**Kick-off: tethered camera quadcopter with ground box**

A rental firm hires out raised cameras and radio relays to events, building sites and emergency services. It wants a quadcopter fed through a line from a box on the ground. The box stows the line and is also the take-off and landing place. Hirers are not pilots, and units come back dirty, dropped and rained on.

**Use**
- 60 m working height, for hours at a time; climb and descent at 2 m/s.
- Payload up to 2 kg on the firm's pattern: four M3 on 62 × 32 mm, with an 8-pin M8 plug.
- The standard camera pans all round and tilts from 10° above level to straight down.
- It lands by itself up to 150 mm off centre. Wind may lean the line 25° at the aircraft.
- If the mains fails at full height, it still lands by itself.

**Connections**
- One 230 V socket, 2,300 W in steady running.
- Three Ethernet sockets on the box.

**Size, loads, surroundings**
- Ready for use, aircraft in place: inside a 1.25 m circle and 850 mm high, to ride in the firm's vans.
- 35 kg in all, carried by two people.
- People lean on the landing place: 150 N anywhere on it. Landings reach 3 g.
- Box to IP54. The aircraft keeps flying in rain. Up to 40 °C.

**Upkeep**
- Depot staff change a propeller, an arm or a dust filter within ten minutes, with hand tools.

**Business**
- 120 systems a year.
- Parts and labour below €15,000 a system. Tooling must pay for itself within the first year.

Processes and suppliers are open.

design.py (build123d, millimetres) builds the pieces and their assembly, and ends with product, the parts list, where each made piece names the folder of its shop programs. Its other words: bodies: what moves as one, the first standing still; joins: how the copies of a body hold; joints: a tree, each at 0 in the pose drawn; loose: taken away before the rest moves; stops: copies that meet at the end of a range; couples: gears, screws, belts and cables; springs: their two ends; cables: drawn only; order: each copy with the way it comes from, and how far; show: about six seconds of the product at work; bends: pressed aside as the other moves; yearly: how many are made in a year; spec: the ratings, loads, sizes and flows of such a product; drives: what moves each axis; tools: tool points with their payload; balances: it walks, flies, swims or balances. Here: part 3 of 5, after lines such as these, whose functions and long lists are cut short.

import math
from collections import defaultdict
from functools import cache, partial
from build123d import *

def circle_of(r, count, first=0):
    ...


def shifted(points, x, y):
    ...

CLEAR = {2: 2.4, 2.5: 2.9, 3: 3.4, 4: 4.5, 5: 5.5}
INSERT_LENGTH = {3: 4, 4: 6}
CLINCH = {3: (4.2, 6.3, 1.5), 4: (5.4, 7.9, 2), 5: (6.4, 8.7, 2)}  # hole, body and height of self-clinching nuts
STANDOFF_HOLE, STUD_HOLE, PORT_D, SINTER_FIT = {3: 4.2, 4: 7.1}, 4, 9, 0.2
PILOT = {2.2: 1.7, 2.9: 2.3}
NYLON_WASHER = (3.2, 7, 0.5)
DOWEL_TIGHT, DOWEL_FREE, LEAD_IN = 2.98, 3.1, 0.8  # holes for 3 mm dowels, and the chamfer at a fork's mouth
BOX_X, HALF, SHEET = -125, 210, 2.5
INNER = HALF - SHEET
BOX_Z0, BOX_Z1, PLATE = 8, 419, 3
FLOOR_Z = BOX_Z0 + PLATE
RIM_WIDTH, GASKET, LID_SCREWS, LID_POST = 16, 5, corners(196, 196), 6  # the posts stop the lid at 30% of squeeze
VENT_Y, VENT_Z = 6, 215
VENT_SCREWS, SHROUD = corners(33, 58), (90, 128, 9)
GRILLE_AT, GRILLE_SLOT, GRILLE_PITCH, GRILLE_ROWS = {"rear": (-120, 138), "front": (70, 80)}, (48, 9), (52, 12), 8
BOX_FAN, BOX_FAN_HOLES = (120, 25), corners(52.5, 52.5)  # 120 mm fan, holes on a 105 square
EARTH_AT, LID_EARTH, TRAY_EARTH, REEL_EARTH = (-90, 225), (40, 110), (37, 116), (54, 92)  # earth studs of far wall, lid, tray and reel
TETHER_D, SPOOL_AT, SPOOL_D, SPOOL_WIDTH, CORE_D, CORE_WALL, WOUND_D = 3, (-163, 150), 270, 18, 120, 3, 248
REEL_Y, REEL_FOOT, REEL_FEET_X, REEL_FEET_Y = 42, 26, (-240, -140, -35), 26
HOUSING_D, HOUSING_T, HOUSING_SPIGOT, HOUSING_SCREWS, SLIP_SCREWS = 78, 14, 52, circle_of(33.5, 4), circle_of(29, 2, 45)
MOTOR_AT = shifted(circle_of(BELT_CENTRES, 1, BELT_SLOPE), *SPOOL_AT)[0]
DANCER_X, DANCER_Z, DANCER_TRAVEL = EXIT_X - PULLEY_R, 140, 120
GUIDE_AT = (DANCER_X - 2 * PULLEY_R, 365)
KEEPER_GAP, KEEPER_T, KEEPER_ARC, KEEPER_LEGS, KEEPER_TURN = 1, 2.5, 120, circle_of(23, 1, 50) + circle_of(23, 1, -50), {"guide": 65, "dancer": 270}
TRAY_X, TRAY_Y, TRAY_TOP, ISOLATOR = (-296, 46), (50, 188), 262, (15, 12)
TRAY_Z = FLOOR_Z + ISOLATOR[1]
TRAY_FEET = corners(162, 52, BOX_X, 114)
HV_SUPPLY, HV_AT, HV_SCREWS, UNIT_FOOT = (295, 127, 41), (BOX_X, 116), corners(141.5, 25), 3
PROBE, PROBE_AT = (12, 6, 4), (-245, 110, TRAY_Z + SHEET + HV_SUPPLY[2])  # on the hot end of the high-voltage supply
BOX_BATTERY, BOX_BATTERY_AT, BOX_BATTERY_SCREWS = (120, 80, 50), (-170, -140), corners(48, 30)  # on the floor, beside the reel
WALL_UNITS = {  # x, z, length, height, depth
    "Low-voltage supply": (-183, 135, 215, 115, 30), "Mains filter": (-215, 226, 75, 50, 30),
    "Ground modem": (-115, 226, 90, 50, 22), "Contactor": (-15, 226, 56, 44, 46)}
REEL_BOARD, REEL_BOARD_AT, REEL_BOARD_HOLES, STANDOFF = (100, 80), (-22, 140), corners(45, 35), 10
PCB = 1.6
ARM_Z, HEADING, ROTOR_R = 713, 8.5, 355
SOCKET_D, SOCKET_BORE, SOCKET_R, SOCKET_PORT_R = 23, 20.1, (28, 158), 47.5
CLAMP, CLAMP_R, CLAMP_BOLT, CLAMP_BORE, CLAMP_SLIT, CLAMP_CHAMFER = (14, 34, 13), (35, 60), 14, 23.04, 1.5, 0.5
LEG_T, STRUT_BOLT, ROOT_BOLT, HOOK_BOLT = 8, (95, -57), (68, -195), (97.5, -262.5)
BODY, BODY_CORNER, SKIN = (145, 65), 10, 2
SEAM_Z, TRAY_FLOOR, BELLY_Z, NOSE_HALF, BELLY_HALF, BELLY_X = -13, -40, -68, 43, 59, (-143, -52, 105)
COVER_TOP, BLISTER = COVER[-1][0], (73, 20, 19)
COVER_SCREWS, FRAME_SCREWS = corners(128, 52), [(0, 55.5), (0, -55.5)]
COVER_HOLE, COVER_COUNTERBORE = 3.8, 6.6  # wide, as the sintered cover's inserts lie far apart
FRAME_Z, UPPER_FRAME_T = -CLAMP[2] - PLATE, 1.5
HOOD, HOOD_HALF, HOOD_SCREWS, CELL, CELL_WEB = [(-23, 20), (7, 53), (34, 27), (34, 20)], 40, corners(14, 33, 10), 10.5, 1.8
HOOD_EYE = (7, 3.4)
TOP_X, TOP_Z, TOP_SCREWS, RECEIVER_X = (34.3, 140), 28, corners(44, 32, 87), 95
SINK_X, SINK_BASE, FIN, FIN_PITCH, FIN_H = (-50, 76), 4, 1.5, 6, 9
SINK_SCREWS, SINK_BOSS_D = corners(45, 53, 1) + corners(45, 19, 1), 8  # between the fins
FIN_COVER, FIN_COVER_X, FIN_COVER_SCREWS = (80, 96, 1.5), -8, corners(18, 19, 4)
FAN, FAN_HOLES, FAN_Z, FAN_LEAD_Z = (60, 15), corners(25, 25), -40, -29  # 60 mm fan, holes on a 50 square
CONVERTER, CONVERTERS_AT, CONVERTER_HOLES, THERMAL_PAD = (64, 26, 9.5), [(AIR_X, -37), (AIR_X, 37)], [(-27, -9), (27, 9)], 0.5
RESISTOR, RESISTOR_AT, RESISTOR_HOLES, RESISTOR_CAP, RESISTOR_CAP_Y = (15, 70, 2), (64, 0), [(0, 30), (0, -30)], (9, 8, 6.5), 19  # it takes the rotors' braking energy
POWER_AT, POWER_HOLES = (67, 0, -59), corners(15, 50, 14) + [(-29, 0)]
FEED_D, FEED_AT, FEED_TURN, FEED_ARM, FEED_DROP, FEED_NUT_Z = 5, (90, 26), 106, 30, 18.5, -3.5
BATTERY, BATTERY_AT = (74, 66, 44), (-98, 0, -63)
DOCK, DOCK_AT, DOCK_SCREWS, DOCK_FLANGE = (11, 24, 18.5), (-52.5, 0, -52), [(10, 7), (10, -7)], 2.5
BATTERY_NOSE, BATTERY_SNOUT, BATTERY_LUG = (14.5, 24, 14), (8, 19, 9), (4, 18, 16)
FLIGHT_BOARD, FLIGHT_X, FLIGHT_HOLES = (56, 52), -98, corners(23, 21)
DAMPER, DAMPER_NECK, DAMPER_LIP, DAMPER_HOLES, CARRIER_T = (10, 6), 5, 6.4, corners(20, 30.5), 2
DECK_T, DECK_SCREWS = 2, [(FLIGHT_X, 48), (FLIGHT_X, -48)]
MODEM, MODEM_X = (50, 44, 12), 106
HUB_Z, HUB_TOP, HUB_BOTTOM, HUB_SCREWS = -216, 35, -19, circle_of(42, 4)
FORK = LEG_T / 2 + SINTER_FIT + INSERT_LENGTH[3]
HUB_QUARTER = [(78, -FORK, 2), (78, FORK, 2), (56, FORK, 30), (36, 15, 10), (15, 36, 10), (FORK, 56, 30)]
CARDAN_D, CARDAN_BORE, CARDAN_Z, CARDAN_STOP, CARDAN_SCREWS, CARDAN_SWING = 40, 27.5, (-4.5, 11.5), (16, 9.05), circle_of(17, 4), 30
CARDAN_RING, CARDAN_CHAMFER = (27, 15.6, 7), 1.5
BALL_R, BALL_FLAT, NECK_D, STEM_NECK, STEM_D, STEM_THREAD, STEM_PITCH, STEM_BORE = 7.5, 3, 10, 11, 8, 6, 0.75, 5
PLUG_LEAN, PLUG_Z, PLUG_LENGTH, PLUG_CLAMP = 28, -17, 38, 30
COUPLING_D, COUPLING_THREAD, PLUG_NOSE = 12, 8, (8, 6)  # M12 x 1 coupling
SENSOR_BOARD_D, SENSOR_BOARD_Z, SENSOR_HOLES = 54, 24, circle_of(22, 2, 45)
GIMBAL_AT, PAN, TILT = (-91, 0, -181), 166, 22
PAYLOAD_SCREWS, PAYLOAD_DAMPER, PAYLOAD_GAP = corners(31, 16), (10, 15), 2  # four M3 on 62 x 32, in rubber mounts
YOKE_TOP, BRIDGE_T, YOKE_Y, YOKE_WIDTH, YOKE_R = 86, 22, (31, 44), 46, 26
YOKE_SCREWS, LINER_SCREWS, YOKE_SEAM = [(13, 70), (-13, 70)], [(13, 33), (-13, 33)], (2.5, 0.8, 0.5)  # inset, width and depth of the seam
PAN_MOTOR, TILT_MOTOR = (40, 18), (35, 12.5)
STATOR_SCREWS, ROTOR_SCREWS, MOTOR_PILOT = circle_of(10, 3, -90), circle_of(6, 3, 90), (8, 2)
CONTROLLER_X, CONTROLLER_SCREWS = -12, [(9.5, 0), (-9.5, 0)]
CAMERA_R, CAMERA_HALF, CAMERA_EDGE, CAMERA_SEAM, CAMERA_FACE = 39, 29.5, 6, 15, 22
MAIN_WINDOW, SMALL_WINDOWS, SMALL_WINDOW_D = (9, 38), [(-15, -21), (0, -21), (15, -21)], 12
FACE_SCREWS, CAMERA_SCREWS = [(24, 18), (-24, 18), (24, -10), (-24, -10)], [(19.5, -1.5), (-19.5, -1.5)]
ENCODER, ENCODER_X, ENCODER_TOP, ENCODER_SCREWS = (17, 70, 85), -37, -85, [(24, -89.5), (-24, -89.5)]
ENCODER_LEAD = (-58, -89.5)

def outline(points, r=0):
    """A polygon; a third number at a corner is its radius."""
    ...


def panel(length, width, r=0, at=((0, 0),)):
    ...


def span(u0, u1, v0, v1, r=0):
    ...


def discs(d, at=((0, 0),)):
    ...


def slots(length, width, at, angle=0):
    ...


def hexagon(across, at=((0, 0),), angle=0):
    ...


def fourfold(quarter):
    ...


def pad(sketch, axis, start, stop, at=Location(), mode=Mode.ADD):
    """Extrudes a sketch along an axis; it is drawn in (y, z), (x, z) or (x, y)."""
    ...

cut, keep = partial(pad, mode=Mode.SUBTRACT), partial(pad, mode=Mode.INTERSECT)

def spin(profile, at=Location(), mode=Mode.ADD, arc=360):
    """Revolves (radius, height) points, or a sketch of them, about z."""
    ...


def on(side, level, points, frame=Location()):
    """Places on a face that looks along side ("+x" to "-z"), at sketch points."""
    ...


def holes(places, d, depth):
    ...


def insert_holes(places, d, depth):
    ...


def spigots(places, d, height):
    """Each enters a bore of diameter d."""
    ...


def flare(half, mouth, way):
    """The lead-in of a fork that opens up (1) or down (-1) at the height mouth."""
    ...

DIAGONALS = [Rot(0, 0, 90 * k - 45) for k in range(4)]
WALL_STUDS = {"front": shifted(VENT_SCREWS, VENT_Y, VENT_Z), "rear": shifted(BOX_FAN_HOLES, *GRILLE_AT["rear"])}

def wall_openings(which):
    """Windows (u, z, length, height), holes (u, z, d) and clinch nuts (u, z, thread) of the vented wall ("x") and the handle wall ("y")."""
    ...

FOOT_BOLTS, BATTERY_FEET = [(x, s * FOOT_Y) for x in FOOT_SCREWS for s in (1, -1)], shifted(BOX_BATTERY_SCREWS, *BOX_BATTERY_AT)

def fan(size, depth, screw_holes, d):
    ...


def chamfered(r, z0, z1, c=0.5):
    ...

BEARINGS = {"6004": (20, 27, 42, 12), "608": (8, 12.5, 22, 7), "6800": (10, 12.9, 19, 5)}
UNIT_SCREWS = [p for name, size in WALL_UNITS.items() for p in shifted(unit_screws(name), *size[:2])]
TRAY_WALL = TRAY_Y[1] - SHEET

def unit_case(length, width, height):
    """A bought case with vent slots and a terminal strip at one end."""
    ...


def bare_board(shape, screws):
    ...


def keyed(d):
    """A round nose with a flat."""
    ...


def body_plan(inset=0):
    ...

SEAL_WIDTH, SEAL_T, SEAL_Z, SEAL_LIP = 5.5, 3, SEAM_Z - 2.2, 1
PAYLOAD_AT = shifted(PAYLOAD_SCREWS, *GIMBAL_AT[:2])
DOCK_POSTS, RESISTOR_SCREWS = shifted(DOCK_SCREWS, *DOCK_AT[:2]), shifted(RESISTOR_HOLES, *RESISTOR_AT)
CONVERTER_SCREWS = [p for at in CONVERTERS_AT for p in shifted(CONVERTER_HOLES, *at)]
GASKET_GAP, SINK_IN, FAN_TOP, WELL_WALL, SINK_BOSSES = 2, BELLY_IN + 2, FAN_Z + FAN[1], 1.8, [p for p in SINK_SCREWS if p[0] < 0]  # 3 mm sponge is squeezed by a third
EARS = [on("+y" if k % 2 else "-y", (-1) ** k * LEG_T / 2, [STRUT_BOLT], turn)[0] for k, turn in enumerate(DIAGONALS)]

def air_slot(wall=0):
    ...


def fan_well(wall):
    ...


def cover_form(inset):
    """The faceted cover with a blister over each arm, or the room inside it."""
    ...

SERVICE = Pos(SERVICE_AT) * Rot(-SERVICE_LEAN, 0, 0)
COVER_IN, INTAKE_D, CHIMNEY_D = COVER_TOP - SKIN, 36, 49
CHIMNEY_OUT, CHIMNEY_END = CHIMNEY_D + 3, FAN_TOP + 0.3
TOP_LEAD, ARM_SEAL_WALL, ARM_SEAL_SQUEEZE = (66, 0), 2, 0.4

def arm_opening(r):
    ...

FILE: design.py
def make_cover():
    with BuildPart() as bosses:
        pad(panel(18, 16, 4, [(x + math.copysign(4.5, x), y + math.copysign(3.5, y)) for x, y in COVER_SCREWS]), "z", SEAM_Z, COVER_TOP)
        add(cover_form(1), mode=Mode.INTERSECT)
    with BuildPart() as part:
        add(cover_form(0))
        add(cover_form(SKIN), mode=Mode.SUBTRACT)
        add(bosses.part)
        insert_holes(on("-z", SEAM_Z, COVER_SCREWS), 3, 8)
        for turn in DIAGONALS:
            cut(arm_opening(SOCKET_D / 2 + ARM_SEAL_WALL - ARM_SEAL_SQUEEZE), "x", 60, 110, turn)
        # the chimney leads the intake air past the boards
        spin([(INTAKE_D / 2 + 1.5, COVER_IN + 1), (CHIMNEY_OUT / 2, FRAME_Z), (CHIMNEY_OUT / 2, CHIMNEY_END + LEAD_IN), (CHIMNEY_OUT / 2 - LEAD_IN, CHIMNEY_END), (0, CHIMNEY_END), (0, COVER_IN + 1)])
        spin([(INTAKE_D / 2, COVER_TOP), (INTAKE_D / 2, COVER_IN), (CHIMNEY_D / 2, FRAME_Z), (CHIMNEY_D / 2 - 0.5, CHIMNEY_END), (0, CHIMNEY_END), (0, COVER_TOP)], mode=Mode.SUBTRACT)
        cut(discs(CLEAR[3], HOOD_SCREWS + TOP_SCREWS) + discs(8, [TOP_LEAD]), "z", COVER_IN - 0.5, COVER_TOP)
        pad(discs(19), "z", -2, 6, SERVICE)
        cut(discs(16), "z", -6, 3, SERVICE)
        cut(discs(8.2), "z", 0, 6, SERVICE)
    return part.part


def make_service_socket():
    with BuildPart() as part:
        spin([(0, -8), (4, -8), (4, 0), (6, 0), (6, 3), (5, 3), (5, 7), (6.5, 7), (6.5, 20, 1), (2.5, 20), (2.5, 25), (0, 25)])
    return part.part


def make_intake_hood():
    (x0, z0), (x1, z1), (x2, z2), _ = HOOD
    slope = math.hypot(x1 - x0, z1 - z0)
    face = Plane(((x0 + x1) / 2, 0, (z0 + z1) / 2), x_dir=(0, -1, 0), z_dir=(z0 - z1, 0, x1 - x0)).location
    eye, pitch = [(0, 6 - slope / 2)], CELL + CELL_WEB
    window = panel(2 * HOOD_HALF - 9, slope - 9, 5) - discs(HOOD_EYE[0], eye)
    cells = [((i + j % 2 / 2) * pitch, j * pitch * math.sin(math.pi / 3)) for i in range(-3, 4) for j in range(-2, 3)]
    with BuildPart() as part:
        pad(outline([HOOD[0], (x1, z1, 2), *HOOD[2:]]), "y", -HOOD_HALF, HOOD_HALF)
        cut(outline([(x0 + 2.7, z0), (x1, z1 - 3), (x2 - SKIN, z2 - 1), (x2 - SKIN, z0)]), "y", SKIN - HOOD_HALF, HOOD_HALF - SKIN)
        cut(panel(2 * HOOD_HALF - 5, slope - 5, 6), "z", -0.5, 1, face)
        cut(Sketch([cell for cell in (hexagon(CELL, cells, 30) & window).faces() if cell.area > 12]), "z", -3, 1, face)
        cut(discs(HOOD_EYE[1], eye), "z", -3, 1, face)
        pad(panel(8, 10, 2, [(u, v + math.copysign(1, v)) for u, v in HOOD_SCREWS]), "z", z0, z0 + 7)
        insert_holes(on("-z", z0, HOOD_SCREWS), 3, 7)
    return part.part


def make_top_housing():
    with BuildPart() as part:
        pad(span(*TOP_X, -HOOD_HALF, HOOD_HALF, 2), "z", COVER_TOP, TOP_Z)
        chamfer(part.edges().group_by(Axis.Z)[-1], 1.5)
        cut(span(TOP_X[0] + 2.5, TOP_X[1] - 2.5, 2.5 - HOOD_HALF, HOOD_HALF - 2.5), "z", COVER_TOP, TOP_Z - 1.5)
        pad(panel(14, 13, 2, TOP_SCREWS), "z", COVER_TOP, TOP_Z - 1)
        insert_holes(on("-z", COVER_TOP, TOP_SCREWS), 3, 6)
    return part.part


def make_receiver():
    with BuildPart() as part:
        pad(panel(42, 42, 3), "z", 0, 2)
        pad(panel(25, 25, 2), "z", 2, 6)
    return part.part


CLAMP_BOLTS = [(turn * Pos(r, s * CLAMP_BOLT)).position.to_tuple()[:2] for turn in DIAGONALS for r in CLAMP_R for s in (1, -1)]
DAMPERS_AT = shifted(DAMPER_HOLES, FLIGHT_X, 0)
MODEM_SCREWS = [(18, 15), (-18, -15)]


def make_air_modem():
    with BuildPart() as part:
        unit_case(*MODEM)
        holes(on("-z", 0, MODEM_SCREWS), 3, 7)
    return part.part


def make_lower_frame():
    with BuildPart() as part:
        pad(body_plan(SEAL_WIDTH + 0.3), "z", 0, PLATE)
        cut(discs(3.2, CLAMP_BOLTS + FRAME_SCREWS + DECK_SCREWS + shifted(MODEM_SCREWS, MODEM_X, 0)) + discs(COVER_HOLE, COVER_SCREWS), "z", 0, PLATE)
        cut(discs(CHIMNEY_D + 5) + discs(PORT_D, circle_of(SOCKET_PORT_R, 4, 45)), "z", 0, PLATE)
        cut(panel(46, 22, 4, [(93, 42), (93, -42)]) + panel(18, 30, 4, [(58, 0)]) + panel(30, 12, 4, [(0, 42), (0, -42)]), "z", 0, PLATE)
        cut(panel(BATTERY[0] + 3, BATTERY[1] + 3, 2.5, [BATTERY_AT[:2]]) + panel(30, 30, 4, [(-60, 0)]) + panel(30, 46, 3, [(-64, 0)]), "z", 0, PLATE)
    return part.part


def make_flight_deck():
    """It carries the flight board, and is the battery's hatch"""
    half, ear = BATTERY[1] / 2 + 5, DECK_SCREWS[0][1] + 6
    side = [(-40, half, 3), (-8, half, 3), (-6, ear, 5), (6, ear, 5), (8, half, 3), (36, half, 5)]
    with BuildPart() as part:
        pad(outline([(FLIGHT_X + x, s * y, r) for s in (1, -1) for x, y, r in side[::-s]]), "z", 0, DECK_T)
        cut(discs(3.2, DECK_SCREWS) + discs(DAMPER_NECK, DAMPERS_AT), "z", 0, DECK_T)
    return part.part


def make_damper():
    """A hollow ball, 0.7 thick, with a neck and a lip at each end"""
    (d, height), neck, lip, bore = DAMPER, DAMPER_NECK / 2, DAMPER_LIP / 2, 1.6
    outside = [(bore, -DECK_T - 1.2), (neck - 0.3, -DECK_T - 1.2), (lip, -DECK_T - 0.3), (lip, -DECK_T), (neck, -DECK_T), (neck, 0), (3.6, 0)]
    inside = [(3.2, 0.7), (bore, 0.7)]
    with BuildPart() as part:
        spin(outside + [(d / 2 + 0.7, height / 2, 3.5)] + [(r, height - z) for r, z in (inside + outside)[::-1]] + [(d / 2 - 0.15, height / 2, 2.8)] + inside)
    return part.part


def make_flight_carrier():
    """Ballast for the gyro"""
    (length, width), (x, y), ear = FLIGHT_BOARD, DAMPER_HOLES[0], 5
    with BuildPart() as part:
        pad(panel(length, width, 2) + slots(2 * (y + ear), 2 * ear, [(x, 0), (-x, 0)], 90), "z", 0, CARRIER_T)
        cut(discs(DAMPER_NECK, DAMPER_HOLES) + discs(3, FLIGHT_HOLES), "z", 0, CARRIER_T)
    return part.part


def make_upper_frame():
    with BuildPart() as part:
        pad(outline(fourfold([(CLAMP_R[1] + 6, -17, 3), (CLAMP_R[1] + 6, 17, 3), (35, 17, 3), (17, 35, 3)])), "z", 0, UPPER_FRAME_T, DIAGONALS[0])
        cut(discs(3.2, CLAMP_BOLTS) + discs(CHIMNEY_D + 5) + discs(18, circle_of(50, 4, 45)), "z", 0, UPPER_FRAME_T)
    return part.part


FINS = [SINK_X[0] + FIN_PITCH * (k + 0.5) for k in range((SINK_X[1] - SINK_X[0]) // FIN_PITCH)]
SINK_SECTION = [(SINK_X[1], -SINK_BASE), (SINK_X[1], 0), (SINK_X[0], 0), (SINK_X[0], -SINK_BASE)] + [
    (x + u * FIN / 2, -SINK_BASE - v * FIN_H) for x in FINS for u, v in ((-1, 0), (-1, 1), (1, 1), (1, 0))]
SINK_HALF, SINK_TAPS = BELLY_HALF, SINK_SCREWS + CONVERTER_SCREWS + FIN_COVER_SCREWS + RESISTOR_SCREWS


def make_heat_sink():
    with BuildPart() as part:
        pad(outline(SINK_SECTION), "y", -SINK_HALF, SINK_HALF)
        cut(air_slot(), "z", -SINK_BASE - 0.5, 0)
        cut(discs(3, SINK_TAPS), "z", -SINK_BASE, 0)
    return part.part


def make_fin_cover():
    """It turns the air out along the fins, under both converters"""
    with BuildPart() as part:
        pad(panel(*FIN_COVER[:2], 3, [(FIN_COVER_X, 0)]), "z", 0, FIN_COVER[2])
        cut(discs(CLEAR[3], FIN_COVER_SCREWS), "z", 0, FIN_COVER[2])
    return part.part


def make_fan_gasket():
    """It shuts the well's rim, and its bore grips the chimney"""
    with BuildPart() as part:
        pad(fan_well(WELL_WALL), "z", 0, SEAL_T)
        cut(discs(CHIMNEY_OUT - 2) + discs(6.4, FAN_HOLES), "z", 0, SEAL_T)
    return part.part


def make_fan_collar():
    """z = 0 is the fan's top; its four feet stop the gasket's squeeze"""
    with BuildPart() as part:
        pad(fan_well(WELL_WALL), "z", GASKET_GAP, GASKET_GAP + SKIN)
        pad(discs(6, FAN_HOLES), "z", 0, GASKET_GAP)
        cut(discs(CHIMNEY_OUT + 1) + discs(CLEAR[3], FAN_HOLES), "z", 0, GASKET_GAP + SKIN)
    return part.part


def make_body_fan():
    return fan(*FAN, FAN_HOLES, CLEAR[3])


CONVERTER_FOOT, CONVERTER_OUT = 5.5, (-24, 6.5)


def make_converter():
    with BuildPart() as part:
        pad(panel(*CONVERTER[:2], 1), "z", 0, CONVERTER[2])
        pad(panel(8, 9, 1, [CONVERTER_OUT]), "z", CONVERTER[2], CONVERTER[2] + 4)
        cut(panel(10, 8, at=CONVERTER_HOLES), "z", CONVERTER_FOOT, CONVERTER[2])
        cut(discs(CLEAR[3], CONVERTER_HOLES), "z", 0, CONVERTER[2])
    return part.part


def make_braking_resistor():
    with BuildPart() as part:
        pad(panel(*RESISTOR[:2], 1), "z", 0, RESISTOR[2])
        pad(panel(*RESISTOR_CAP[:2], 1, [(0, RESISTOR_CAP_Y)]), "z", 0, RESISTOR_CAP[2])
        cut(discs(CLEAR[3], RESISTOR_HOLES), "z", 0, RESISTOR[2])
    return part.part


def make_thermal_pad():
    with BuildPart() as part:
        pad(panel(*CONVERTER[:2], 1) - discs(CLEAR[3], CONVERTER_HOLES), "z", 0, THERMAL_PAD)
    return part.part


def snout(more=0):
    """Keyed by two cut corners."""
    a, b = (size / 2 + more for size in BATTERY_SNOUT[:2])
    return outline([(-a, -b), (a, -b), (a, b - 2), (a - 2, b), (2 - a, b), (-a, b - 2)])


def make_battery():
    length, width, height = BATTERY
    (reach, nose_width, nose_height), (lug_t, lug_width, lug_height) = BATTERY_NOSE, BATTERY_LUG
    x, under = DOCK_AT[0] - BATTERY_AT[0], height - nose_height
    with BuildPart() as part:
        pad(snout(), "z", under - BATTERY_SNOUT[2], under, Pos(x, 0, 0))
        chamfer(part.faces().sort_by(Axis.Z)[0].edges(), LEAD_IN)
        pad(panel(width, height, 6, [(0, height / 2)]), "x", -length / 2, length / 2)
        pad(panel(nose_width, nose_height, 2, [(0, height - nose_height / 2)]), "x", length / 2, length / 2 + reach)
        pad(span(-lug_width / 2, lug_width / 2, height - 4, height + lug_height, 3) - panel(lug_width - 6, lug_height - 6, 2, [(0, height + lug_height / 2)]), "x", x - lug_t / 2, x + lug_t / 2)
    return part.part


def make_battery_dock():
    length, width, height = DOCK
    with BuildPart() as part:
        pad(panel(length, width, 1), "z", 0, height)
        pad(span(0, DOCK_SCREWS[0][0] + 4, -width / 2, width / 2, 2), "z", 0, DOCK_FLANGE)
        cut(snout(0.1), "z", height - BATTERY_SNOUT[2], height)
        loft([Pos(0, 0, height - LEAD_IN) * snout(0.1), Pos(0, 0, height) * snout(0.1 + LEAD_IN)], mode=Mode.SUBTRACT)
        cut(discs(CLEAR[3], DOCK_SCREWS), "z", 0, DOCK_FLANGE)
    return part.part


def make_battery_pad():
    with BuildPart() as part:
        pad(panel(64, 28, 3), "z", 0, 8)
    return part.part


POWER_OUTLINE = [(-34, -55), (34, -55), (34, 17), (12, 17, 1), (12, 35, 1), (34, 35), (34, 55), (-34, 55)]  # notched for the feed socket and the braking resistor's lead


def make_power_board():
    return bare_board(outline(POWER_OUTLINE), POWER_HOLES)


def make_flight_board():
    return bare_board(panel(*FLIGHT_BOARD), FLIGHT_HOLES)


SENSOR_PORT = 8


def make_sensor_board():
    return bare_board(discs(SENSOR_BOARD_D) - discs(SENSOR_PORT), SENSOR_HOLES)


# ---------------------------------------------------------------- tether sensor: the origin is the cardan's middle, the legs lie on x and y
# The cardan hangs under the cross, so that a sideways pull bends opposite beams unequally
HUB_SEAM, CROSS_T, BEAM_WIDTH, BEAM_R, GAUGE_R = 1.5, 2, 10, 47, 28.5
CROSS_Z = CARDAN_Z[1]
CROSS_TOP = CROSS_Z + CROSS_T
FORK_INSERTS = [on("-y" if k % 2 else "+y", (-1) ** k * FORK, shifted([ROOT_BOLT], 0, -HUB_Z), Rot(0, 0, 90 * k))[0] for k in range(4)]
GLAND_Y, GLAND_Z, GLAND_HOLE, GLAND_NUT = 16, 44.5, 12.2, 18 + 2 * SINTER_FIT  # M12 gland and its lock nut
GLAND = on("+y", GLAND_Y, [(0, GLAND_Z)])[0]


def gland_hood(wall, foot):
    across = GLAND_NUT + 2 * wall
    return span(-across / 2, across / 2, foot, GLAND_Z) + (hexagon(across, [(0, GLAND_Z)], 30) & span(-across, across, GLAND_Z, GLAND_Z + across))

def make_sensor_hub():
    with BuildPart() as part:
        pad(outline(fourfold(HUB_QUARTER)), "z", HUB_SEAM, HUB_TOP)
        chamfer(part.edges().group_by(Axis.Z)[-1], 1.5)
        for k in range(4):
            turn = Rot(0, 0, 90 * k)
            cut(span(57.5, 80, -LEG_T / 2 - SINTER_FIT, LEG_T / 2 + SINTER_FIT), "z", 0, HUB_TOP, turn)
            cut(flare(LEG_T / 2 + SINTER_FIT, HUB_TOP, 1), "x", 57.5, 80, turn)
            cut(discs(CLEAR[3], shifted([ROOT_BOLT], 0, -HUB_Z)), "y", -FORK, FORK, turn)
            cut(panel(2 * BEAM_R + 1, BEAM_WIDTH + 2 * SINTER_FIT), "z", 0, CROSS_TOP, turn)
        holes(FORK_INSERTS, 4, FORK)
        # hollow for the sensor and its board
        cut(outline(fourfold([(36, -12), (36, 12)]), 3), "z", 0, HUB_TOP - SKIN)
        pad(discs(7, SENSOR_HOLES), "z", SENSOR_BOARD_Z, HUB_TOP - 1)
        holes(on("-z", SENSOR_BOARD_Z, SENSOR_HOLES), PILOT[2.9], 9)
        insert_holes(on("-z", CROSS_TOP, HUB_SCREWS), 3, 9)
        # a hood turns the way for the leads sideways, into a gland, and keeps the gland's nut from turning
        pad(gland_hood(SKIN, HUB_TOP - 1), "y", -SENSOR_PORT, GLAND_Y)
        cut(gland_hood(0, HUB_TOP - SKIN - 1), "y", SKIN - SENSOR_PORT, GLAND_Y - SKIN)
        holes([GLAND], GLAND_HOLE, SKIN)
    return part.part


BOWL_SEAT = -6
BOOT_R, BOOT_Z, BOOT_RIM, BOOT_GROOVE, BOOT_COLLAR = 29.3, -15.5, 1.2, 1, (11.8, -16.5, -13.7)  # the collar is stretched onto the socket
BOOT_RING, BOOT_RING_BORE, BOOT_RING_T, BOOT_SCREWS = (37, 10), 54, 1.5, circle_of(33, 4)


def boot_ring_plan(more=0):
    reach, half = BOOT_RING
    return outline(fourfold([(reach + more, -half - more / 2), (reach + more, half + more / 2)]), 3)


def make_boot_ring():
    with BuildPart() as part:
        pad(boot_ring_plan() - discs(BOOT_RING_BORE) - discs(2.5, BOOT_SCREWS), "z", -BOOT_RING_T, 0)
    return part.part


def make_sensor_boot():
    """It shuts the bowl round the cardan. Each of its rings is (radius, height, lean), as it lies with the plug leaning"""
    (bore, low, high), lean, rim = BOOT_COLLAR, PLUG_LEAN, BOOT_Z + BOOT_RIM
    under = [(bore / 2, low, lean), (8, low, lean), (10.5, -13, 25), (14.5, -17, 14), (19.5, -10, 5), (23.5, -17, 0), (26, BOOT_Z, 0), (BOOT_R, BOOT_Z, 0)]
    over = [(BOOT_R, rim, 0), (26, rim, 0), (23.8, -16, 0), (19.5, -8.5, 5.5), (14.5, -15.8, 15.5), (10.5, -11.7, 27), (7.2, -15.3, lean), (7.2, high, lean), (bore / 2, high, lean)]
    rings = [Rot(0, -angle, 0) * Pos(0, 0, z) * Edge.make_circle(r) for r, z, angle in under + over]
    skin = Shell([Face.make_surface_from_curves(a, b) for a, b in zip(rings, rings[1:] + rings[:1])])
    with BuildPart() as part:
        add(Solid(skin).fix())
    return part.part


def make_sensor_bowl():
    bore = BOOT_RING_BORE / 2
    with BuildPart() as part:
        spin([(28.5, HUB_BOTTOM), (30, HUB_BOTTOM), (52, -13, 60), (68, -3), (68, HUB_SEAM), (bore, HUB_SEAM), (bore, BOOT_Z)])
        keep(outline(fourfold(HUB_QUARTER)), "z", HUB_BOTTOM, HUB_SEAM)
        cut(outline(fourfold([(36, -12), (36, 12)]), 3), "z", -12, HUB_SEAM)
        pad(panel(BEAM_WIDTH, BEAM_WIDTH, 1.5, HUB_SCREWS), "z", HUB_SEAM, CROSS_Z)
        pad(discs(7, BOOT_SCREWS), "z", BOOT_Z, -7.5)
        cut(boot_ring_plan(SINTER_FIT), "z", HUB_BOTTOM, BOOT_Z)
        cut(discs(2 * (BOOT_R + SINTER_FIT)), "z", BOOT_Z, BOOT_Z + BOOT_GROOVE)
        holes(on("-z", BOOT_Z, BOOT_SCREWS), PILOT[2.2], 6.5)
        cut(discs(CLEAR[3], HUB_SCREWS), "z", HUB_BOTTOM, CROSS_Z)
        cut(discs(6.4, HUB_SCREWS), "z", HUB_BOTTOM, BOWL_SEAT)
    return part.part


def make_sensor_cross():
    half = BEAM_WIDTH / 2
    with BuildPart() as part:
        pad(outline(fourfold([(BEAM_R, -half, 2), (BEAM_R, half, 2), (20, half, 3), (16, 16, 6), (half, 20, 3)])), "z", 0, CROSS_T)
        cut(discs(CARDAN_STOP[0]) + discs(3.2, HUB_SCREWS + CARDAN_SCREWS), "z", 0, CROSS_T)
    return part.part


def make_strain_gauge():
    with BuildPart() as part:
        pad(panel(8, 6), "z", 0, 0.4)
    return part.part


CARDAN_IN = [(CARDAN_BORE / 2 + LEAD_IN, CARDAN_Z[0]), (CARDAN_BORE / 2, CARDAN_Z[0] + LEAD_IN), (CARDAN_BORE / 2, CARDAN_STOP[1]), (CARDAN_STOP[0] / 2, CARDAN_STOP[1]), (CARDAN_STOP[0] / 2, CROSS_Z)]
CARDAN_TAPS, CARDAN_THREAD = on("+z", CROSS_Z, CARDAN_SCREWS), 7


def radial(r, count, first=0):
    """Places round z that look outward."""
    return [Rot(0, 0, first + 360 * k / count) * Pos(r, 0, 0) * Rot(0, 90, 0) for k in range(count)]


CARDAN_PINS, STEM_PINS, RING_PINS = radial(CARDAN_D / 2, 2, 135), radial(BALL_R, 2), radial(CARDAN_RING[0] / 2, 4)


def make_cardan_sleeve():
    """Its shoulder stops the ring's swing."""
    with BuildPart() as part:
        spin([(CARDAN_D / 2, CROSS_Z), (CARDAN_D / 2, CARDAN_Z[0]), *CARDAN_IN])
        holes(CARDAN_PINS, DOWEL_TIGHT, CARDAN_D / 4)
        holes(CARDAN_TAPS, 3, CARDAN_THREAD)
        holes(CARDAN_TAPS, 2.5, CROSS_Z - CARDAN_Z[0])
    return part.part


def make_cardan_ring():
    """It swings on two dowels of the sleeve, and the stem on two dowels in it; its bore stops the stem's neck."""
    outside, bore, height = CARDAN_RING
    with BuildPart() as part:
        spin([(bore / 2, -height / 2), *chamfered(outside / 2, -height / 2, height / 2, CARDAN_CHAMFER), (bore / 2, height / 2)])
        holes(RING_PINS, DOWEL_FREE, outside / 2)
    return part.part


STEM_RELIEF = (6.9, 1.5)


def make_ball_stem():
    tip = -STEM_NECK - STEM_THREAD
    with BuildPart() as part:
        Sphere(BALL_R)
        pad(discs(NECK_D), "z", -STEM_NECK, 0)
        spin([(0, tip), (STEM_D / 2 - 0.5, tip), (STEM_D / 2, tip + 0.5), (STEM_D / 2, -STEM_NECK), (0, -STEM_NECK)])
        cut(discs(NECK_D) - discs(STEM_RELIEF[0]), "z", -STEM_NECK - STEM_RELIEF[1], -STEM_NECK)
        cut(discs(2 * BALL_R + 1), "z", BALL_FLAT, BALL_R)
        cut(discs(STEM_BORE), "z", tip, BALL_R)
        holes(STEM_PINS, DOWEL_TIGHT, BALL_R)
    return part.part


def make_stem_liner():
    """The 400 V pair bends over its bell, and touches no metal"""
    bore, mouth, top, end = 1.8, 4.8, BALL_FLAT + 2.7, -STEM_NECK - STEM_THREAD
    with BuildPart() as part:
        spin([(bore, end), (STEM_BORE / 2, end), (STEM_BORE / 2, BALL_FLAT), (mouth, BALL_FLAT), (mouth, top), (bore, top, 2.7)])
    return part.part


SOCKET_FACE = PLUG_Z - COUPLING_THREAD


def make_tether_socket():
    """It is screwed tight against the stem's shoulder, and the plug's nose is keyed in it"""
    d, length = PLUG_NOSE
    with BuildPart() as part:
        pad(hexagon(13), "z", BOOT_COLLAR[2] + 0.2, -STEM_NECK)
        pad(discs(COUPLING_D), "z", SOCKET_FACE, -STEM_NECK)
        cut(discs(STEM_D), "z", -STEM_NECK - STEM_THREAD - 0.5, -STEM_NECK)
        cut(keyed(d + 0.1), "z", SOCKET_FACE, SOCKET_FACE + length + 0.2)
    return part.part


def make_coupling_nut():
    lip = -COUPLING_THREAD - 1
    with BuildPart() as part:
        spin([(COUPLING_D / 2, 0), (7.5, 0), (7.5, lip - 1), (5, lip - 1), (5, lip), (COUPLING_D / 2, lip)])
    return part.part


def plug_head(r, back):
    """The profile from a body of radius r to the face; the coupling nut turns in its groove."""
    face = -COUPLING_THREAD
    return [(r, back), (r, face - 2.2), (4.9, face - 2.2), (4.9, face - 1), (5.6, face - 1), (5.6, face), (0, face)]


def make_tether_plug():
    """It holds the tether's aramid core in its cable clamp."""
    with BuildPart() as part:
        spin([(0, -PLUG_LENGTH), (5, -PLUG_LENGTH), (5, -30), (7, -29), (7, -20), *plug_head(8.5, -20)])
        pad(keyed(PLUG_NOSE[0]), "z", -COUPLING_THREAD, PLUG_NOSE[1] - COUPLING_THREAD)
        pad(span(-10, 10, -37, -31, 2.5), "x", -3.5, 3.5)
        pad(discs(4, [(7, -34), (-7, -34)]), "x", -7, 7)
        cut(discs(4), "z", -PLUG_LENGTH, -PLUG_CLAMP)
    return part.part


def make_feed_socket():
    """z = 0 is the belly's outside"""
    face, (d, length) = FEED_NUT_Z - COUPLING_THREAD, PLUG_NOSE
    with BuildPart() as part:
        pad(discs(COUPLING_D), "z", face, SKIN + 6)
        pad(hexagon(16), "z", FEED_NUT_Z + 0.5, 0)
        cut(keyed(d + 0.1), "z", face, face + length + 0.2)
    return part.part


def make_feed_plug():
    """Its contacts are shrouded, and it is moulded onto the cable's sheath"""
    with BuildPart() as part:
        spin([(0, -FEED_DROP - 7), *plug_head(7, -FEED_DROP - 7)])
        pad(keyed(PLUG_NOSE[0]), "z", -COUPLING_THREAD, PLUG_NOSE[1] - COUPLING_THREAD)
        spin([(0, 0), (6, 0), (6, FEED_ARM - 10), (3.5, FEED_ARM), (0, FEED_ARM)], on("+x", 0, [(0, -FEED_DROP)])[0])
    return part.part


# ---------------------------------------------------------------- camera gimbal
MOUNT_Z, DAMPER_SEAT = (GIMBAL_AT[2] + YOKE_TOP + 1, BELLY_Z - PAYLOAD_GAP), BELLY_Z - PAYLOAD_DAMPER[1]
PAN_Z = GIMBAL_AT[2] + YOKE_TOP + PAN_MOTOR[1]
PAN_SCREWS = shifted(STATOR_SCREWS, *GIMBAL_AT[:2])


CORD_D, CORD_EYE, CORD_LEG, CORD_AT, CORD_Z = 1.2, (8, 1.6), 3, (-64, -83), -74
CORD_EYES = [EARS[CORD_LEG] * Pos(0, 0, LEG_T), on("-y", -NOSE_HALF - 1, [CORD_AT])[0]]  # under a leg's strut bolt, and on the payload mount's side


def make_payload_cord():
    """It catches the payload if the rubber mounts tear."""
    (d, thickness), inside = CORD_EYE, 2.8
    leg, mount = ((eye * Pos(0, 0, thickness / 2)).position for eye in CORD_EYES)
    with BuildPart() as part:
        with BuildLine(Plane.YZ.offset(leg.X)) as path:
            FilletPolyline((leg.Y, leg.Z - inside), (leg.Y, CORD_Z), (mount.Y, CORD_Z), (mount.Y, mount.Z + inside), radius=3)
        sweep(Pos(leg.X, leg.Y, leg.Z - inside) * discs(CORD_D), path.line)
        for eye in CORD_EYES:
            pad(discs(d) - discs(CLEAR[3]), "z", 0, thickness, eye)
    return part.part


def make_payload_mount():
    (bottom, top), (x0, x1), (pan_x, _, _), (lead_x, lead_z) = MOUNT_Z, (BELLY_X[0] - 2, BELLY_X[1] - 1), GIMBAL_AT, ENCODER_LEAD
    with BuildPart() as part:
        pad(span(x0, x1, -NOSE_HALF - 1, NOSE_HALF + 1, 4), "z", bottom, top)
        chamfer(part.edges().group_by(Axis.Z)[-1], 1.5)
        pad(span(x1, ENCODER_X, bottom, ENCODER_TOP), "y", -30, 30)
        cut(discs(PAN_MOTOR[0] + 2, [(pan_x, 0)]), "z", bottom, PAN_Z)
        # It hangs on four rubber mounts, and is unscrewed from below
        cut(panel(9, 81, 3, [(x0 + 8, 0)]) + panel(72, 14, 3, [(pan_x, 33.5), (pan_x, -33.5)]), "z", bottom + SKIN, top)
        cut(panel(16, 14, 3, PAYLOAD_AT), "z", DAMPER_SEAT, top)
        cut(discs(CLEAR[3], PAYLOAD_AT), "z", bottom, DAMPER_SEAT)
        cut(discs(6.4, PAYLOAD_AT), "z", bottom, DAMPER_SEAT - 4)
        spigots(on("-z", PAN_Z, [(pan_x, 0)]), MOTOR_PILOT[0], 1.5)
        cut(outline([(pan_x, top), (pan_x, top - 4.5), (lead_x - 3, top - 4.5, 3), (lead_x - 3, lead_z - 2.5, 6), (ENCODER_X, lead_z - 2.5), (ENCODER_X, lead_z + 2.5), (lead_x + 2.5, lead_z + 2.5, 2), (lead_x + 2.5, top)]), "y", -2, 2)
        cut(discs(5, [(pan_x, 0)]) + discs(CLEAR[2.5], PAN_SCREWS), "z", PAN_Z - 1.5, top)
        holes(on("+z", top, PAN_SCREWS), 5.2, top - PAN_Z - 4)
        insert_holes(on("+x", ENCODER_X, ENCODER_SCREWS), 3, 8)
        # boss for the payload cord
        pad(span(CORD_AT[0] - 5, CORD_AT[0] + 5, bottom + 1, CORD_AT[1] + 5), "y", 2 - NOSE_HALF, 8 - NOSE_HALF)
        insert_holes([CORD_EYES[1]], 3, 8)
    return part.part


def make_video_encoder():
    depth, width, height = ENCODER
    with BuildPart() as part:
        pad(span(-width / 2, width / 2, ENCODER_TOP - height, ENCODER_TOP, 4), "x", 0, depth)
        cut(discs(CLEAR[3], ENCODER_SCREWS), "x", 0, depth)
        holes(on("+x", depth, ENCODER_SCREWS), 6.4, depth - 4)
    return part.part


def gimbal_stator(d, height):
    """Its back lies at z = 0; the rotor is below."""
    with BuildPart() as part:
        spin([(0, 0), (d / 2, 0), (d / 2, -0.45 * height), (0, -0.45 * height)])
        holes(on("+z", 0, STATOR_SCREWS), 2.5, 5)
        holes(on("+z", 0, [(0, 0)]), *MOTOR_PILOT)
    return part.part


def gimbal_rotor(d, height):
    with BuildPart() as part:
        spin([(0, -0.45 * height - 0.05), (d / 2, -0.45 * height - 0.05), (d / 2, -height, 1), (0, -height)])
        holes(on("-z", -height, ROTOR_SCREWS), 2.5, 5)
        holes(on("-z", -height, [(0, 0)]), *MOTOR_PILOT)
    return part.part


BRIDGE_DECK, YOKE_PILOT, YOKE_SLOT = 4, 5.2, 5.8


def make_yoke_bridge():
    half, z0 = YOKE_Y[0], YOKE_TOP - BRIDGE_T
    ends = on("+y", half, YOKE_SCREWS) + on("-y", -half, YOKE_SCREWS)
    with BuildPart() as part:
        pad(span(-YOKE_WIDTH / 2, YOKE_WIDTH / 2, z0, YOKE_TOP, 3), "y", -half, half)
        cut(panel(YOKE_WIDTH - 5, 2 * half - 18, 3), "z", z0, YOKE_TOP - BRIDGE_DECK)
        cut(panel(12, 14, 2, [(0, z0 + 9)]), "y", -half, half)
        spigots(on("+z", YOKE_TOP, [(0, 0)]), MOTOR_PILOT[0], 1.5)
        cut(discs(5) + discs(CLEAR[2.5], ROTOR_SCREWS), "z", z0, YOKE_TOP + 1.5)
        spigots(ends, YOKE_PILOT, 1.5)
        holes([end * Pos(0, 0, 1.5) for end in ends], PILOT[2.2], 9)
    return part.part


def yoke_plan(inset):
    half = YOKE_WIDTH / 2 - inset
    return span(-half, half, 0, YOKE_TOP - inset, 3.5 - inset) + discs(2 * (YOKE_R - inset))


LINER_T = 3


def make_yoke_arm():
    inner, outer = YOKE_Y
    with BuildPart() as part:
        pad(yoke_plan(0), "y", inner, outer)
        chamfer(part.faces().sort_by(Axis.Y)[-1].edges(), 1.2)
        cut(yoke_plan(YOKE_SEAM[0]) - yoke_plan(sum(YOKE_SEAM[:2])), "y", outer - YOKE_SEAM[2], outer)
        cut(yoke_plan(SKIN), "y", inner, outer - SKIN)
        pad(discs(8.5, YOKE_SCREWS), "y", inner, outer - 1)
        pad(discs(7, LINER_SCREWS), "y", inner + LINER_T, outer - 1)
        spigots(on("-y", outer - SKIN, [(0, 0)]), MOTOR_PILOT[0], 1.5)
        cut(discs(YOKE_PILOT, YOKE_SCREWS[:1]) + slots(YOKE_SLOT, YOKE_PILOT, YOKE_SCREWS[1:]), "y", inner, inner + 2)  # a hole and a slot for the bridge's spigots
        cut(discs(2.5, YOKE_SCREWS), "y", inner, outer)
        cut(discs(CLEAR[2], LINER_SCREWS) + discs(CLEAR[2.5], STATOR_SCREWS), "y", inner, outer)
        holes(on("+y", outer, YOKE_SCREWS + LINER_SCREWS), 4.8, 2)
    return part.part


def make_yoke_liner():
    with BuildPart() as part:
        half = YOKE_WIDTH / 2 - SKIN - 0.3
        pad(span(-half, half, 10, YOKE_TOP - BRIDGE_T - 0.3, 1), "z", 0, LINER_T)
        cut(discs(TILT_MOTOR[0] + 2) + discs(2, LINER_SCREWS), "z", 0, LINER_T)
    return part.part


PIVOT_T, PIVOT_SHOULDER = 5, YOKE_Y[1] - SKIN - CAMERA_HALF
PIVOT = [(14, 0), (14, -PIVOT_T), (6.3, -PIVOT_T), (6.3, -PIVOT_SHOULDER), (4.995, -PIVOT_SHOULDER), (4.995, -PIVOT_SHOULDER - 5), (4.5, -PIVOT_SHOULDER - 5.5)]
PIVOT_BORE = 5


def make_tilt_pivot():
    with BuildPart() as part:
        spin([(PIVOT_BORE / 2, 0), *PIVOT, (PIVOT_BORE / 2, PIVOT[-1][1])])
        cut(discs(2.5, STATOR_SCREWS), "z", -PIVOT_T, 0)
        holes(on("+z", 0, [(0, 0)]), *MOTOR_PILOT)
    return part.part


def camera_drum(inset):
    r, half, edge = CAMERA_R - inset, CAMERA_HALF - inset, CAMERA_EDGE - inset
    spin([(0, -half), (r, -half, edge), (r, half, edge), (0, half)], Rot(90, 0, 90))


def make_camera_shell():
    with BuildPart() as room:
        camera_drum(SKIN)
        cut(discs(26), "y", -CAMERA_HALF, 7 - CAMERA_HALF)
        cut(discs(7.5, FACE_SCREWS), "x", CAMERA_SEAM - 9, CAMERA_R)
    with BuildPart() as part:
        camera_drum(0)
        cut(span(CAMERA_SEAM, CAMERA_R + 1, -CAMERA_R, CAMERA_R), "y", -CAMERA_R, CAMERA_R)
        add(room.part, mode=Mode.SUBTRACT)
        spigots(on("+y", CAMERA_HALF, [(0, 0)]), MOTOR_PILOT[0], 1.5)
        cut(discs(5) + discs(CLEAR[2.5], ROTOR_SCREWS), "y", 0, CAMERA_HALF + 1.5)
        holes(on("-y", -CAMERA_HALF, [(0, 0)]), BEARINGS["6800"][2], BEARINGS["6800"][3])
        holes(on("-y", -CAMERA_HALF, [(0, 0)]), 17.4, 8)
        holes(on("+x", CAMERA_SEAM, FACE_SCREWS), PILOT[2.2], 7)
    return part.part


GLASS_T = 1.5


def make_camera_face():
    z, d = MAIN_WINDOW
    with BuildPart() as part:
        camera_drum(0)
        keep(span(CAMERA_SEAM, CAMERA_FACE, -CAMERA_R, CAMERA_R), "y", -CAMERA_R, CAMERA_R)
        cut(discs(d - 10, [(0, z)]) + discs(SMALL_WINDOW_D - 3, SMALL_WINDOWS), "x", CAMERA_SEAM, CAMERA_FACE)
        cut(discs(d + 0.2, [(0, z)]) + discs(SMALL_WINDOW_D + 0.2, SMALL_WINDOWS), "x", CAMERA_FACE - GLASS_T - 0.5, CAMERA_FACE)
        cut(discs(2.5, FACE_SCREWS), "x", CAMERA_SEAM, CAMERA_FACE)
        holes(on("+x", CAMERA_FACE, FACE_SCREWS), 4.6, 2)
        holes(on("-x", CAMERA_SEAM, CAMERA_SCREWS), PILOT[2.2], 6)
    return part.part


def window(d):
    with BuildPart() as part:
        pad(discs(d), "z", 0, GLASS_T)
    return part.part


ZOOM_BOTTOM = MAIN_WINDOW[0] - 15
CONTROLLER_TAPS = on("-z", ZOOM_BOTTOM, shifted(CONTROLLER_SCREWS, CONTROLLER_X - CAMERA_SEAM, 0))


def make_zoom_camera():
    z = MAIN_WINDOW[0]
    with BuildPart() as part:
        pad(panel(30, 30, 3, [(0, z)]), "x", -40, 0)
        pad(panel(45, 8, 2, [(0, CAMERA_SCREWS[0][1])]), "x", -1, 0)
        pad(discs(26, [(0, z)]), "x", 0, 4)
        cut(discs(2.5, CAMERA_SCREWS), "x", -3, 0)
        holes(CONTROLLER_TAPS, 2, 5)
    return part.part


def make_gimbal_controller():
    """Its gyro is fast to the zoom camera"""
    with BuildPart() as part:
        pad(panel(24, 22, 2), "z", 0, 2)
        pad(panel(13, 20, 1), "z", 2, 6)
        cut(discs(CLEAR[2], CONTROLLER_SCREWS), "z", 0, 2)
    return part.part


def make_sensor_bar():
    with BuildPart() as part:
        pad(panel(42, 12, 4, [SMALL_WINDOWS[1]]), "x", -16, 0)
        pad(discs(8, SMALL_WINDOWS), "x", 0, 4)
    return part.part


# ---------------------------------------------------------------- standard parts
HEADS = {"ISO7380": {2.5: (4.7, 1.4), 3: (5.7, 1.65), 4: (7.6, 2.2), 5: (9.5, 2.75)}, "ISO4762": {2: (3.8, 2), 2.5: (4.5, 2.5), 3: (5.5, 3), 4: (7, 4)},
         "TAPPING": {2.2: (4.2, 1.83), 2.9: (5.5, 2.4)}}
WASHERS, CLINCH_SHANK = {3: (3.2, 7, 0.5), 4: (4.3, 9, 0.8), 5: (5.3, 10, 1)}, 0.9
NUTS = {"ISO10511 M3": (3, 5.5, 2.4, 4), "ISO10511 M4": (4, 7, 3.2, 5), "ISO4032 M5": (5, 8, 4.7, 4.7), "ISO4035 M5": (5, 8, 2.5, 2.5), "ISO4035 M8x0.75": (8, 13, 4, 4), "ISO4035 M12x1.5": (12, 18, 6, 6),
        "ISO4035 M12x0.75": (12, 18, 6, 6)}


def screw(standard, d, length):
    r, tip = d / 2, 0.8 * d if standard == "TAPPING" else 0.12 * d
    shank = [(0, -length), (0.2 * r if standard == "TAPPING" else r - tip, -length), (r, tip - length)]
    with BuildPart() as part:
        if standard == "ISO4026":
            top = 0
            spin(shank + [(r, 0), (0, 0)])
        elif standard == "ISO10642":
            top = 0
            spin(shank + [(r, r - 1.12 * d), (1.12 * d, 0), (0, 0)])
        else:
            head, top = HEADS[standard][d]
            crown = [(head / 2, top, 0.1 * d)] if standard == "ISO4762" else [(head / 2, 0.2 * top), (0.42 * head, 0.6 * top), (0.25 * head, top)]
            spin(shank + [(r, 0), (head / 2, 0), *crown, (0, top)])
        cut(panel(0.8 * d, 0.2 * d) + panel(0.2 * d, 0.8 * d) if standard == "TAPPING" else hexagon(0.55 * d), "z", top - 0.35 * d, top)
    return part.part


def standard_part(name):
    kind, size = name.split()
    numbers = [float(n) for n in size.lstrip("M").split("x")]
    if kind in ("ISO7380", "ISO4762", "ISO10642", "ISO4026", "TAPPING"):
        return screw(kind, *numbers)
    d = numbers[0]
    with BuildPart() as part:
        if name in NUTS:
            d, across, flats, height = NUTS[name]
            pad(hexagon(across), "z", 0, flats)
            pad(discs(0.9 * across), "z", 0, height)
            cut(discs(d), "z", 0, height)
        elif kind == "INSERT":
            spin(span(d / 2, d / 2 + 0.5, -numbers[1], 0))
        elif kind == "STANDOFF":
            spin(span(d / 2, STANDOFF_HOLE[d] / 2, 0, numbers[1]))
        elif kind == "STUD":
            pad(discs(d), "z", 0, numbers[1])
        elif kind == "CLINCH":
            hole, body, height = CLINCH[d]
            spin([(d / 2, -CLINCH_SHANK), (hole / 2, -CLINCH_SHANK), (hole / 2, 0), (body / 2, 0), (body / 2, height), (d / 2, height)])
        elif kind in ("ISO7089", "NYLON"):
            bore, outside, thickness = WASHERS[d] if kind == "ISO7089" else NYLON_WASHER
            spin(span(bore / 2, outside / 2, 0, thickness))
        elif kind == "ORING":
            spin(discs(numbers[1], [((d + numbers[1]) / 2, 0)]))
        elif kind == "RIVET":
            grip = numbers[1]
            spin([(0, 1.8), (1.7, 1.3), (2.6, 0), (d / 2, 0), (d / 2, -grip), (2.6, -grip), (1.7, -grip - 1.3), (0, -grip - 1.8)])
        elif kind == "ISO2338":
            spin([(0, 0), *chamfered(d / 2, 0, numbers[1], 0.3), (0, numbers[1])])
        elif kind == "GLAND":
            spin([(2.5, -8), (6, -8), (6, 5.5), (8.3, 5.5), (8.3, 17), (6, 22), (2.5, 22)])
            pad(hexagon(15) - discs(5), "z", 0, 3.5)
    return part.part


# ---------------------------------------------------------------- where each copy sits, in the order of assembly
PLACES, BODIES, STANDARD, JOINS = defaultdict(list), defaultdict(list), {}, []
KINDS = {"ISO7380": "Button screw", "ISO4762": "Cap screw", "ISO10642": "Countersunk screw", "ISO4026": "Set screw", "TAPPING": "Tapping screw", "ISO10511": "Lock nut",
         "ISO4035": "Thin nut", "INSERT": "Insert", "STANDOFF": "Standoff", "CLINCH": "Clinch nut", "STUD": "Clinch stud", "RIVET": "Rivet", "ISO2338": "Dowel pin", "GLAND": "Gland",
         "ISO4032": "Nut", "ISO7089": "Washer", "NYLON": "Nylon washer", "ORING": "O-ring"}
UP, DOWN = (0, 0, 1), (0, 0, -1)


def last(name):
    return f"{name}-{len(PLACES[name])}"


def heading(frame, way):
    return [round(v, 5) for v in (frame * Pos(way)).position - frame.position]


def put(body, name, places, way=UP, travel=40, join=None, **words):
    """Copies of a piece and their steps; way is seen from the piece, join is (other copy, kind)."""
    steps = []
    for place in places if isinstance(places, list) else [places]:
        PLACES[name].append(place)
        BODIES[body].append(last(name))
        if join:
            JOINS.append([last(name), *join])
        step = {"put": [last(name)], **(words or {"from": heading(place, way), "travel": travel})}
        if steps and not words and steps[-1]["from"] == step["from"]:
            steps[-1]["put"] += step["put"]
        else:
            steps.append(step)
    return steps


def fix(body, standard, places, way=UP, travel=None, join=None, **words):
    kind, size = standard.split()
    STANDARD[name := f"{KINDS[kind]} {size}"] = standard
    return put(body, name, places, way, travel or 6 + (float(size.split("x")[1]) if "x" in size else 6), join, **words)


def inserts(body, host, d, places):
    return fix(body, f"INSERT M{d}x{INSERT_LENGTH[d]}", places, join=(last(host), "press"))  # knurled and melted in


def clinch_nuts(host, d, places):
    return fix("station", f"CLINCH M{d}", places, join=(last(host), "press"))


def earth_stud(host, place, thickness):
    """A flush stud on bare metal; its nut holds the wire's lug. The place lies on the sheet's far face."""
    return fix("station", "STUD M4x12", place, DOWN, join=(last(host), "press")) + fix("station", "ISO10511 M4", place * Pos(0, 0, thickness), travel=15)


def washered(body, standard, d, places):
    return fix(body, f"ISO7089 M{d}", places) + fix(body, standard, [place * Pos(0, 0, WASHERS[d][2]) for place in places])


def bush(body, host, places, name="Cable bush"):
    return put(body, name, places, DOWN, 15, (last(host), "press"))  # it snaps in with two barbs


def together(*lists):
    return [{**lists[0][0], "put": [copy for steps in lists for copy in steps[0]["put"]]}]


def group(name, steps, frame=Location(), way=UP, travel=100, path=None):
    move = {"path": [heading(frame, leg) for leg in path]} if path else {"from": heading(frame, way), "travel": travel}
    return [{"group": name, "steps": steps}, {"put": [f"@{name}"], **move}]


def bearing(size, inner_body, outer_body, place, way=UP):
    return together(put(inner_body, f"Bearing {size} inner", place, way, 30), put(outer_body, f"Bearing {size} outer", place))


base, base_fix = partial(put, "station"), partial(fix, "station")
air, air_fix = partial(put, "aircraft"), partial(fix, "aircraft")
BOX = Pos(BOX_X, 0, 0)
SIDES = {"front": BOX, "rear": BOX * Rot(0, 0, 180)}
SPOOL, MOTOR = on("+y", 0, [SPOOL_AT])[0], on("+y", -REEL_Y - PLATE, [MOTOR_AT])[0]
GUIDE, DANCER = on("-y", 0, [GUIDE_AT, (DANCER_X, DANCER_Z)])
AIR = Pos(0, 0, ARM_Z) * Rot(0, 0, HEADING)
ARMS = [AIR * turn for turn in DIAGONALS]
HUB = ARMS[0] * Pos(0, 0, HUB_Z)
CARDAN = AIR * Pos(0, 0, HUB_Z)
PLUG = CARDAN * Rot(0, -PLUG_LEAN, 0)
FEED = AIR * Pos(*FEED_AT, BELLY_Z) * Rot(0, 0, FEED_TURN)
YOKE = AIR * Pos(GIMBAL_AT) * Rot(0, 0, PAN)
CAMERA = YOKE * Rot(0, TILT, 0)
FLIP = Rot(180, 0, 0)


def on_wall(which, level, at, way):
    """On the vented wall, with y up; way is 1 into the box and -1 out of it."""
    return SIDES[which] * Plane((-level, *at), x_dir=(0, way, 0), z_dir=(way, 0, 0)).location


def box_steps():
    steps = base("Floor", BOX * Pos(0, 0, BOX_Z0)) + clinch_nuts("Floor", 5, on("+z", FLOOR_Z, FOOT_BOLTS))
    for (which, side), stud in zip(SIDES.items(), ("STUD M4x18", "STUD M4x35")):
        name, nuts = f"{which.title()} wall", wall_openings(which)[2]
        sheet = base(name, side, join=("Floor-1", "weld")) + base_fix(stud, on("+x", -HALF, WALL_STUDS[which], side), DOWN, join=(last(name), "press"))
        for d in (3, 4):
            sheet += clinch_nuts(name, d, [place for axis in "xy" for place in on(f"+{axis}", -INNER, [nut[:2] for nut in nuts[axis] if nut[2] == d], side)])
        steps += group(name.lower(), sheet, side, (-1, -1, 0), 60)
    rim = BOX * Pos(0, 0, BOX_Z1 - SHEET)
    steps += group("rim", base("Rim", rim, join=("Front wall-1", "weld")) + base_fix(f"STANDOFF M4x{LID_POST}", on("+z", 0, LID_SCREWS, rim), DOWN, join=("Rim-1", "press")), travel=40)
    JOINS.extend([["Front wall-1", "Rear wall-1", "weld"], ["Rim-1", "Rear wall-1", "weld"]])  # TIG all round, ground flush
    vent, inlet, lowered = on_wall("front", INNER, (VENT_Y, VENT_Z), 1), on_wall("rear", INNER, GRILLE_AT["rear"], 1), [(0, 0, 60), (0, 360, 0)]
    steps += group("louvre shroud", base("Louvre shroud", vent) + base("Shroud gasket", vent, DOWN) + base("Louvre mat", vent, DOWN), vent, path=lowered)
    steps += base("Box fan", inlet * Pos(0, 0, BOX_FAN[1]) * FLIP, path=[heading(inlet, leg) for leg in lowered])  # it blows in, so dust enters by no gap
    for frame, height, studs in ((vent, SHROUD[2], VENT_SCREWS), (inlet, BOX_FAN[1], BOX_FAN_HOLES)):
        steps += base_fix("ISO10511 M4", on("+z", height, studs, frame), path=[heading(frame, leg) for leg in lowered])
    steps += base_fix("ISO7380 M4x12", on("-x", -HALF, [EARTH_AT], SIDES["rear"])) + base_fix("ISO10511 M4", on("+x", -INNER, [EARTH_AT], SIDES["rear"]), path=[(-60, 0, 0), (0, 0, 320)])
    return steps


def tray_steps():
    steps = base("Supply tray", Location()) + earth_stud("Supply tray", Pos(*TRAY_EARTH, TRAY_Z), SHEET)
    steps += clinch_nuts("Supply tray", 4, on("+y", TRAY_Y[1], UNIT_SCREWS) + on("-z", TRAY_Z, shifted(HV_SCREWS, *HV_AT)))
    steps += base_fix(f"STANDOFF M3x{STANDOFF}", on("-y", TRAY_Y[1], shifted(REEL_BOARD_HOLES, *REEL_BOARD_AT)), DOWN, join=("Supply tray-1", "press"))
    steps += base("Isolator", on("+z", FLOOR_Z, TRAY_FEET), DOWN) + washered("station", "ISO7380 M4x8", 4, on("+z", TRAY_Z + SHEET, TRAY_FEET))
    supply = Pos(*HV_AT, TRAY_Z + SHEET)
    steps += base("High-voltage supply", supply, (0, -1, 0), 140) + base_fix("ISO7380 M4x8", on("+z", UNIT_FOOT, HV_SCREWS, supply), travel=50)
    steps += base("Heat probe", Pos(PROBE_AT), join=("High-voltage supply-1", "glue"))
    for name, size in WALL_UNITS.items():
        steps += base(name, on("-y", TRAY_WALL, [size[:2]]))
    board = on("-y", TRAY_Y[1] - STANDOFF, [REEL_BOARD_AT])[0]
    steps += base_fix("ISO7380 M4x8", on("-y", TRAY_WALL - UNIT_FOOT, UNIT_SCREWS), travel=55) + base("Reel board", board) + base_fix("ISO7380 M3x6", on("+z", PCB, REEL_BOARD_HOLES, board))
    steps = group("supply tray", steps, travel=420) + base_fix("ISO7380 M4x8", on("-z", BOX_Z0, TRAY_FEET))
    return steps + base("Box battery", Pos(*BOX_BATTERY_AT, FLOOR_Z), travel=420) + base_fix("ISO7380 M4x8", on("-z", BOX_Z0, BATTERY_FEET))


def plate_steps(name, side):
    housing = (SPOOL if side > 0 else SPOOL * FLIP) * Pos(0, 0, REEL_Y + PLATE)
    return (base(name, Location()) + clinch_nuts(name, 5, on("+z", FLOOR_Z + PLATE, [(x, side * REEL_FEET_Y) for x in REEL_FEET_X])) + clinch_nuts(name, 4, on("-z", -PLATE, HOUSING_SCREWS, housing))
            + base("Bearing housing", housing) + base_fix("ISO7380 M4x20", on("+z", HOUSING_T, HOUSING_SCREWS, housing)))


def keeper_steps(body, which, place, length):
    name, place = f"{which.title()} keeper", place * Rot(0, 0, KEEPER_TURN[which])
    return group(name.lower(), put(body, name, place) + inserts(body, name, 3, on("-z", -length, KEEPER_LEGS, place)), place, travel=50)


def pulley_steps(body, carrier, place):
    steps = put(body, "Pulley", place) + bearing("608", carrier, body, place * Pos(0, 0, -3.5)) + put(body, "Circlip", place * Pos(0, 0, 3.5), travel=15, join=(last("Pulley"), "snap"))
    JOINS.append([last("Bearing 608 outer"), last("Pulley"), "press"])
    return group(body, steps, place, travel=30) + washered(carrier, "ISO7380 M5x8", 5, [place * Pos(0, 0, 3.5)])
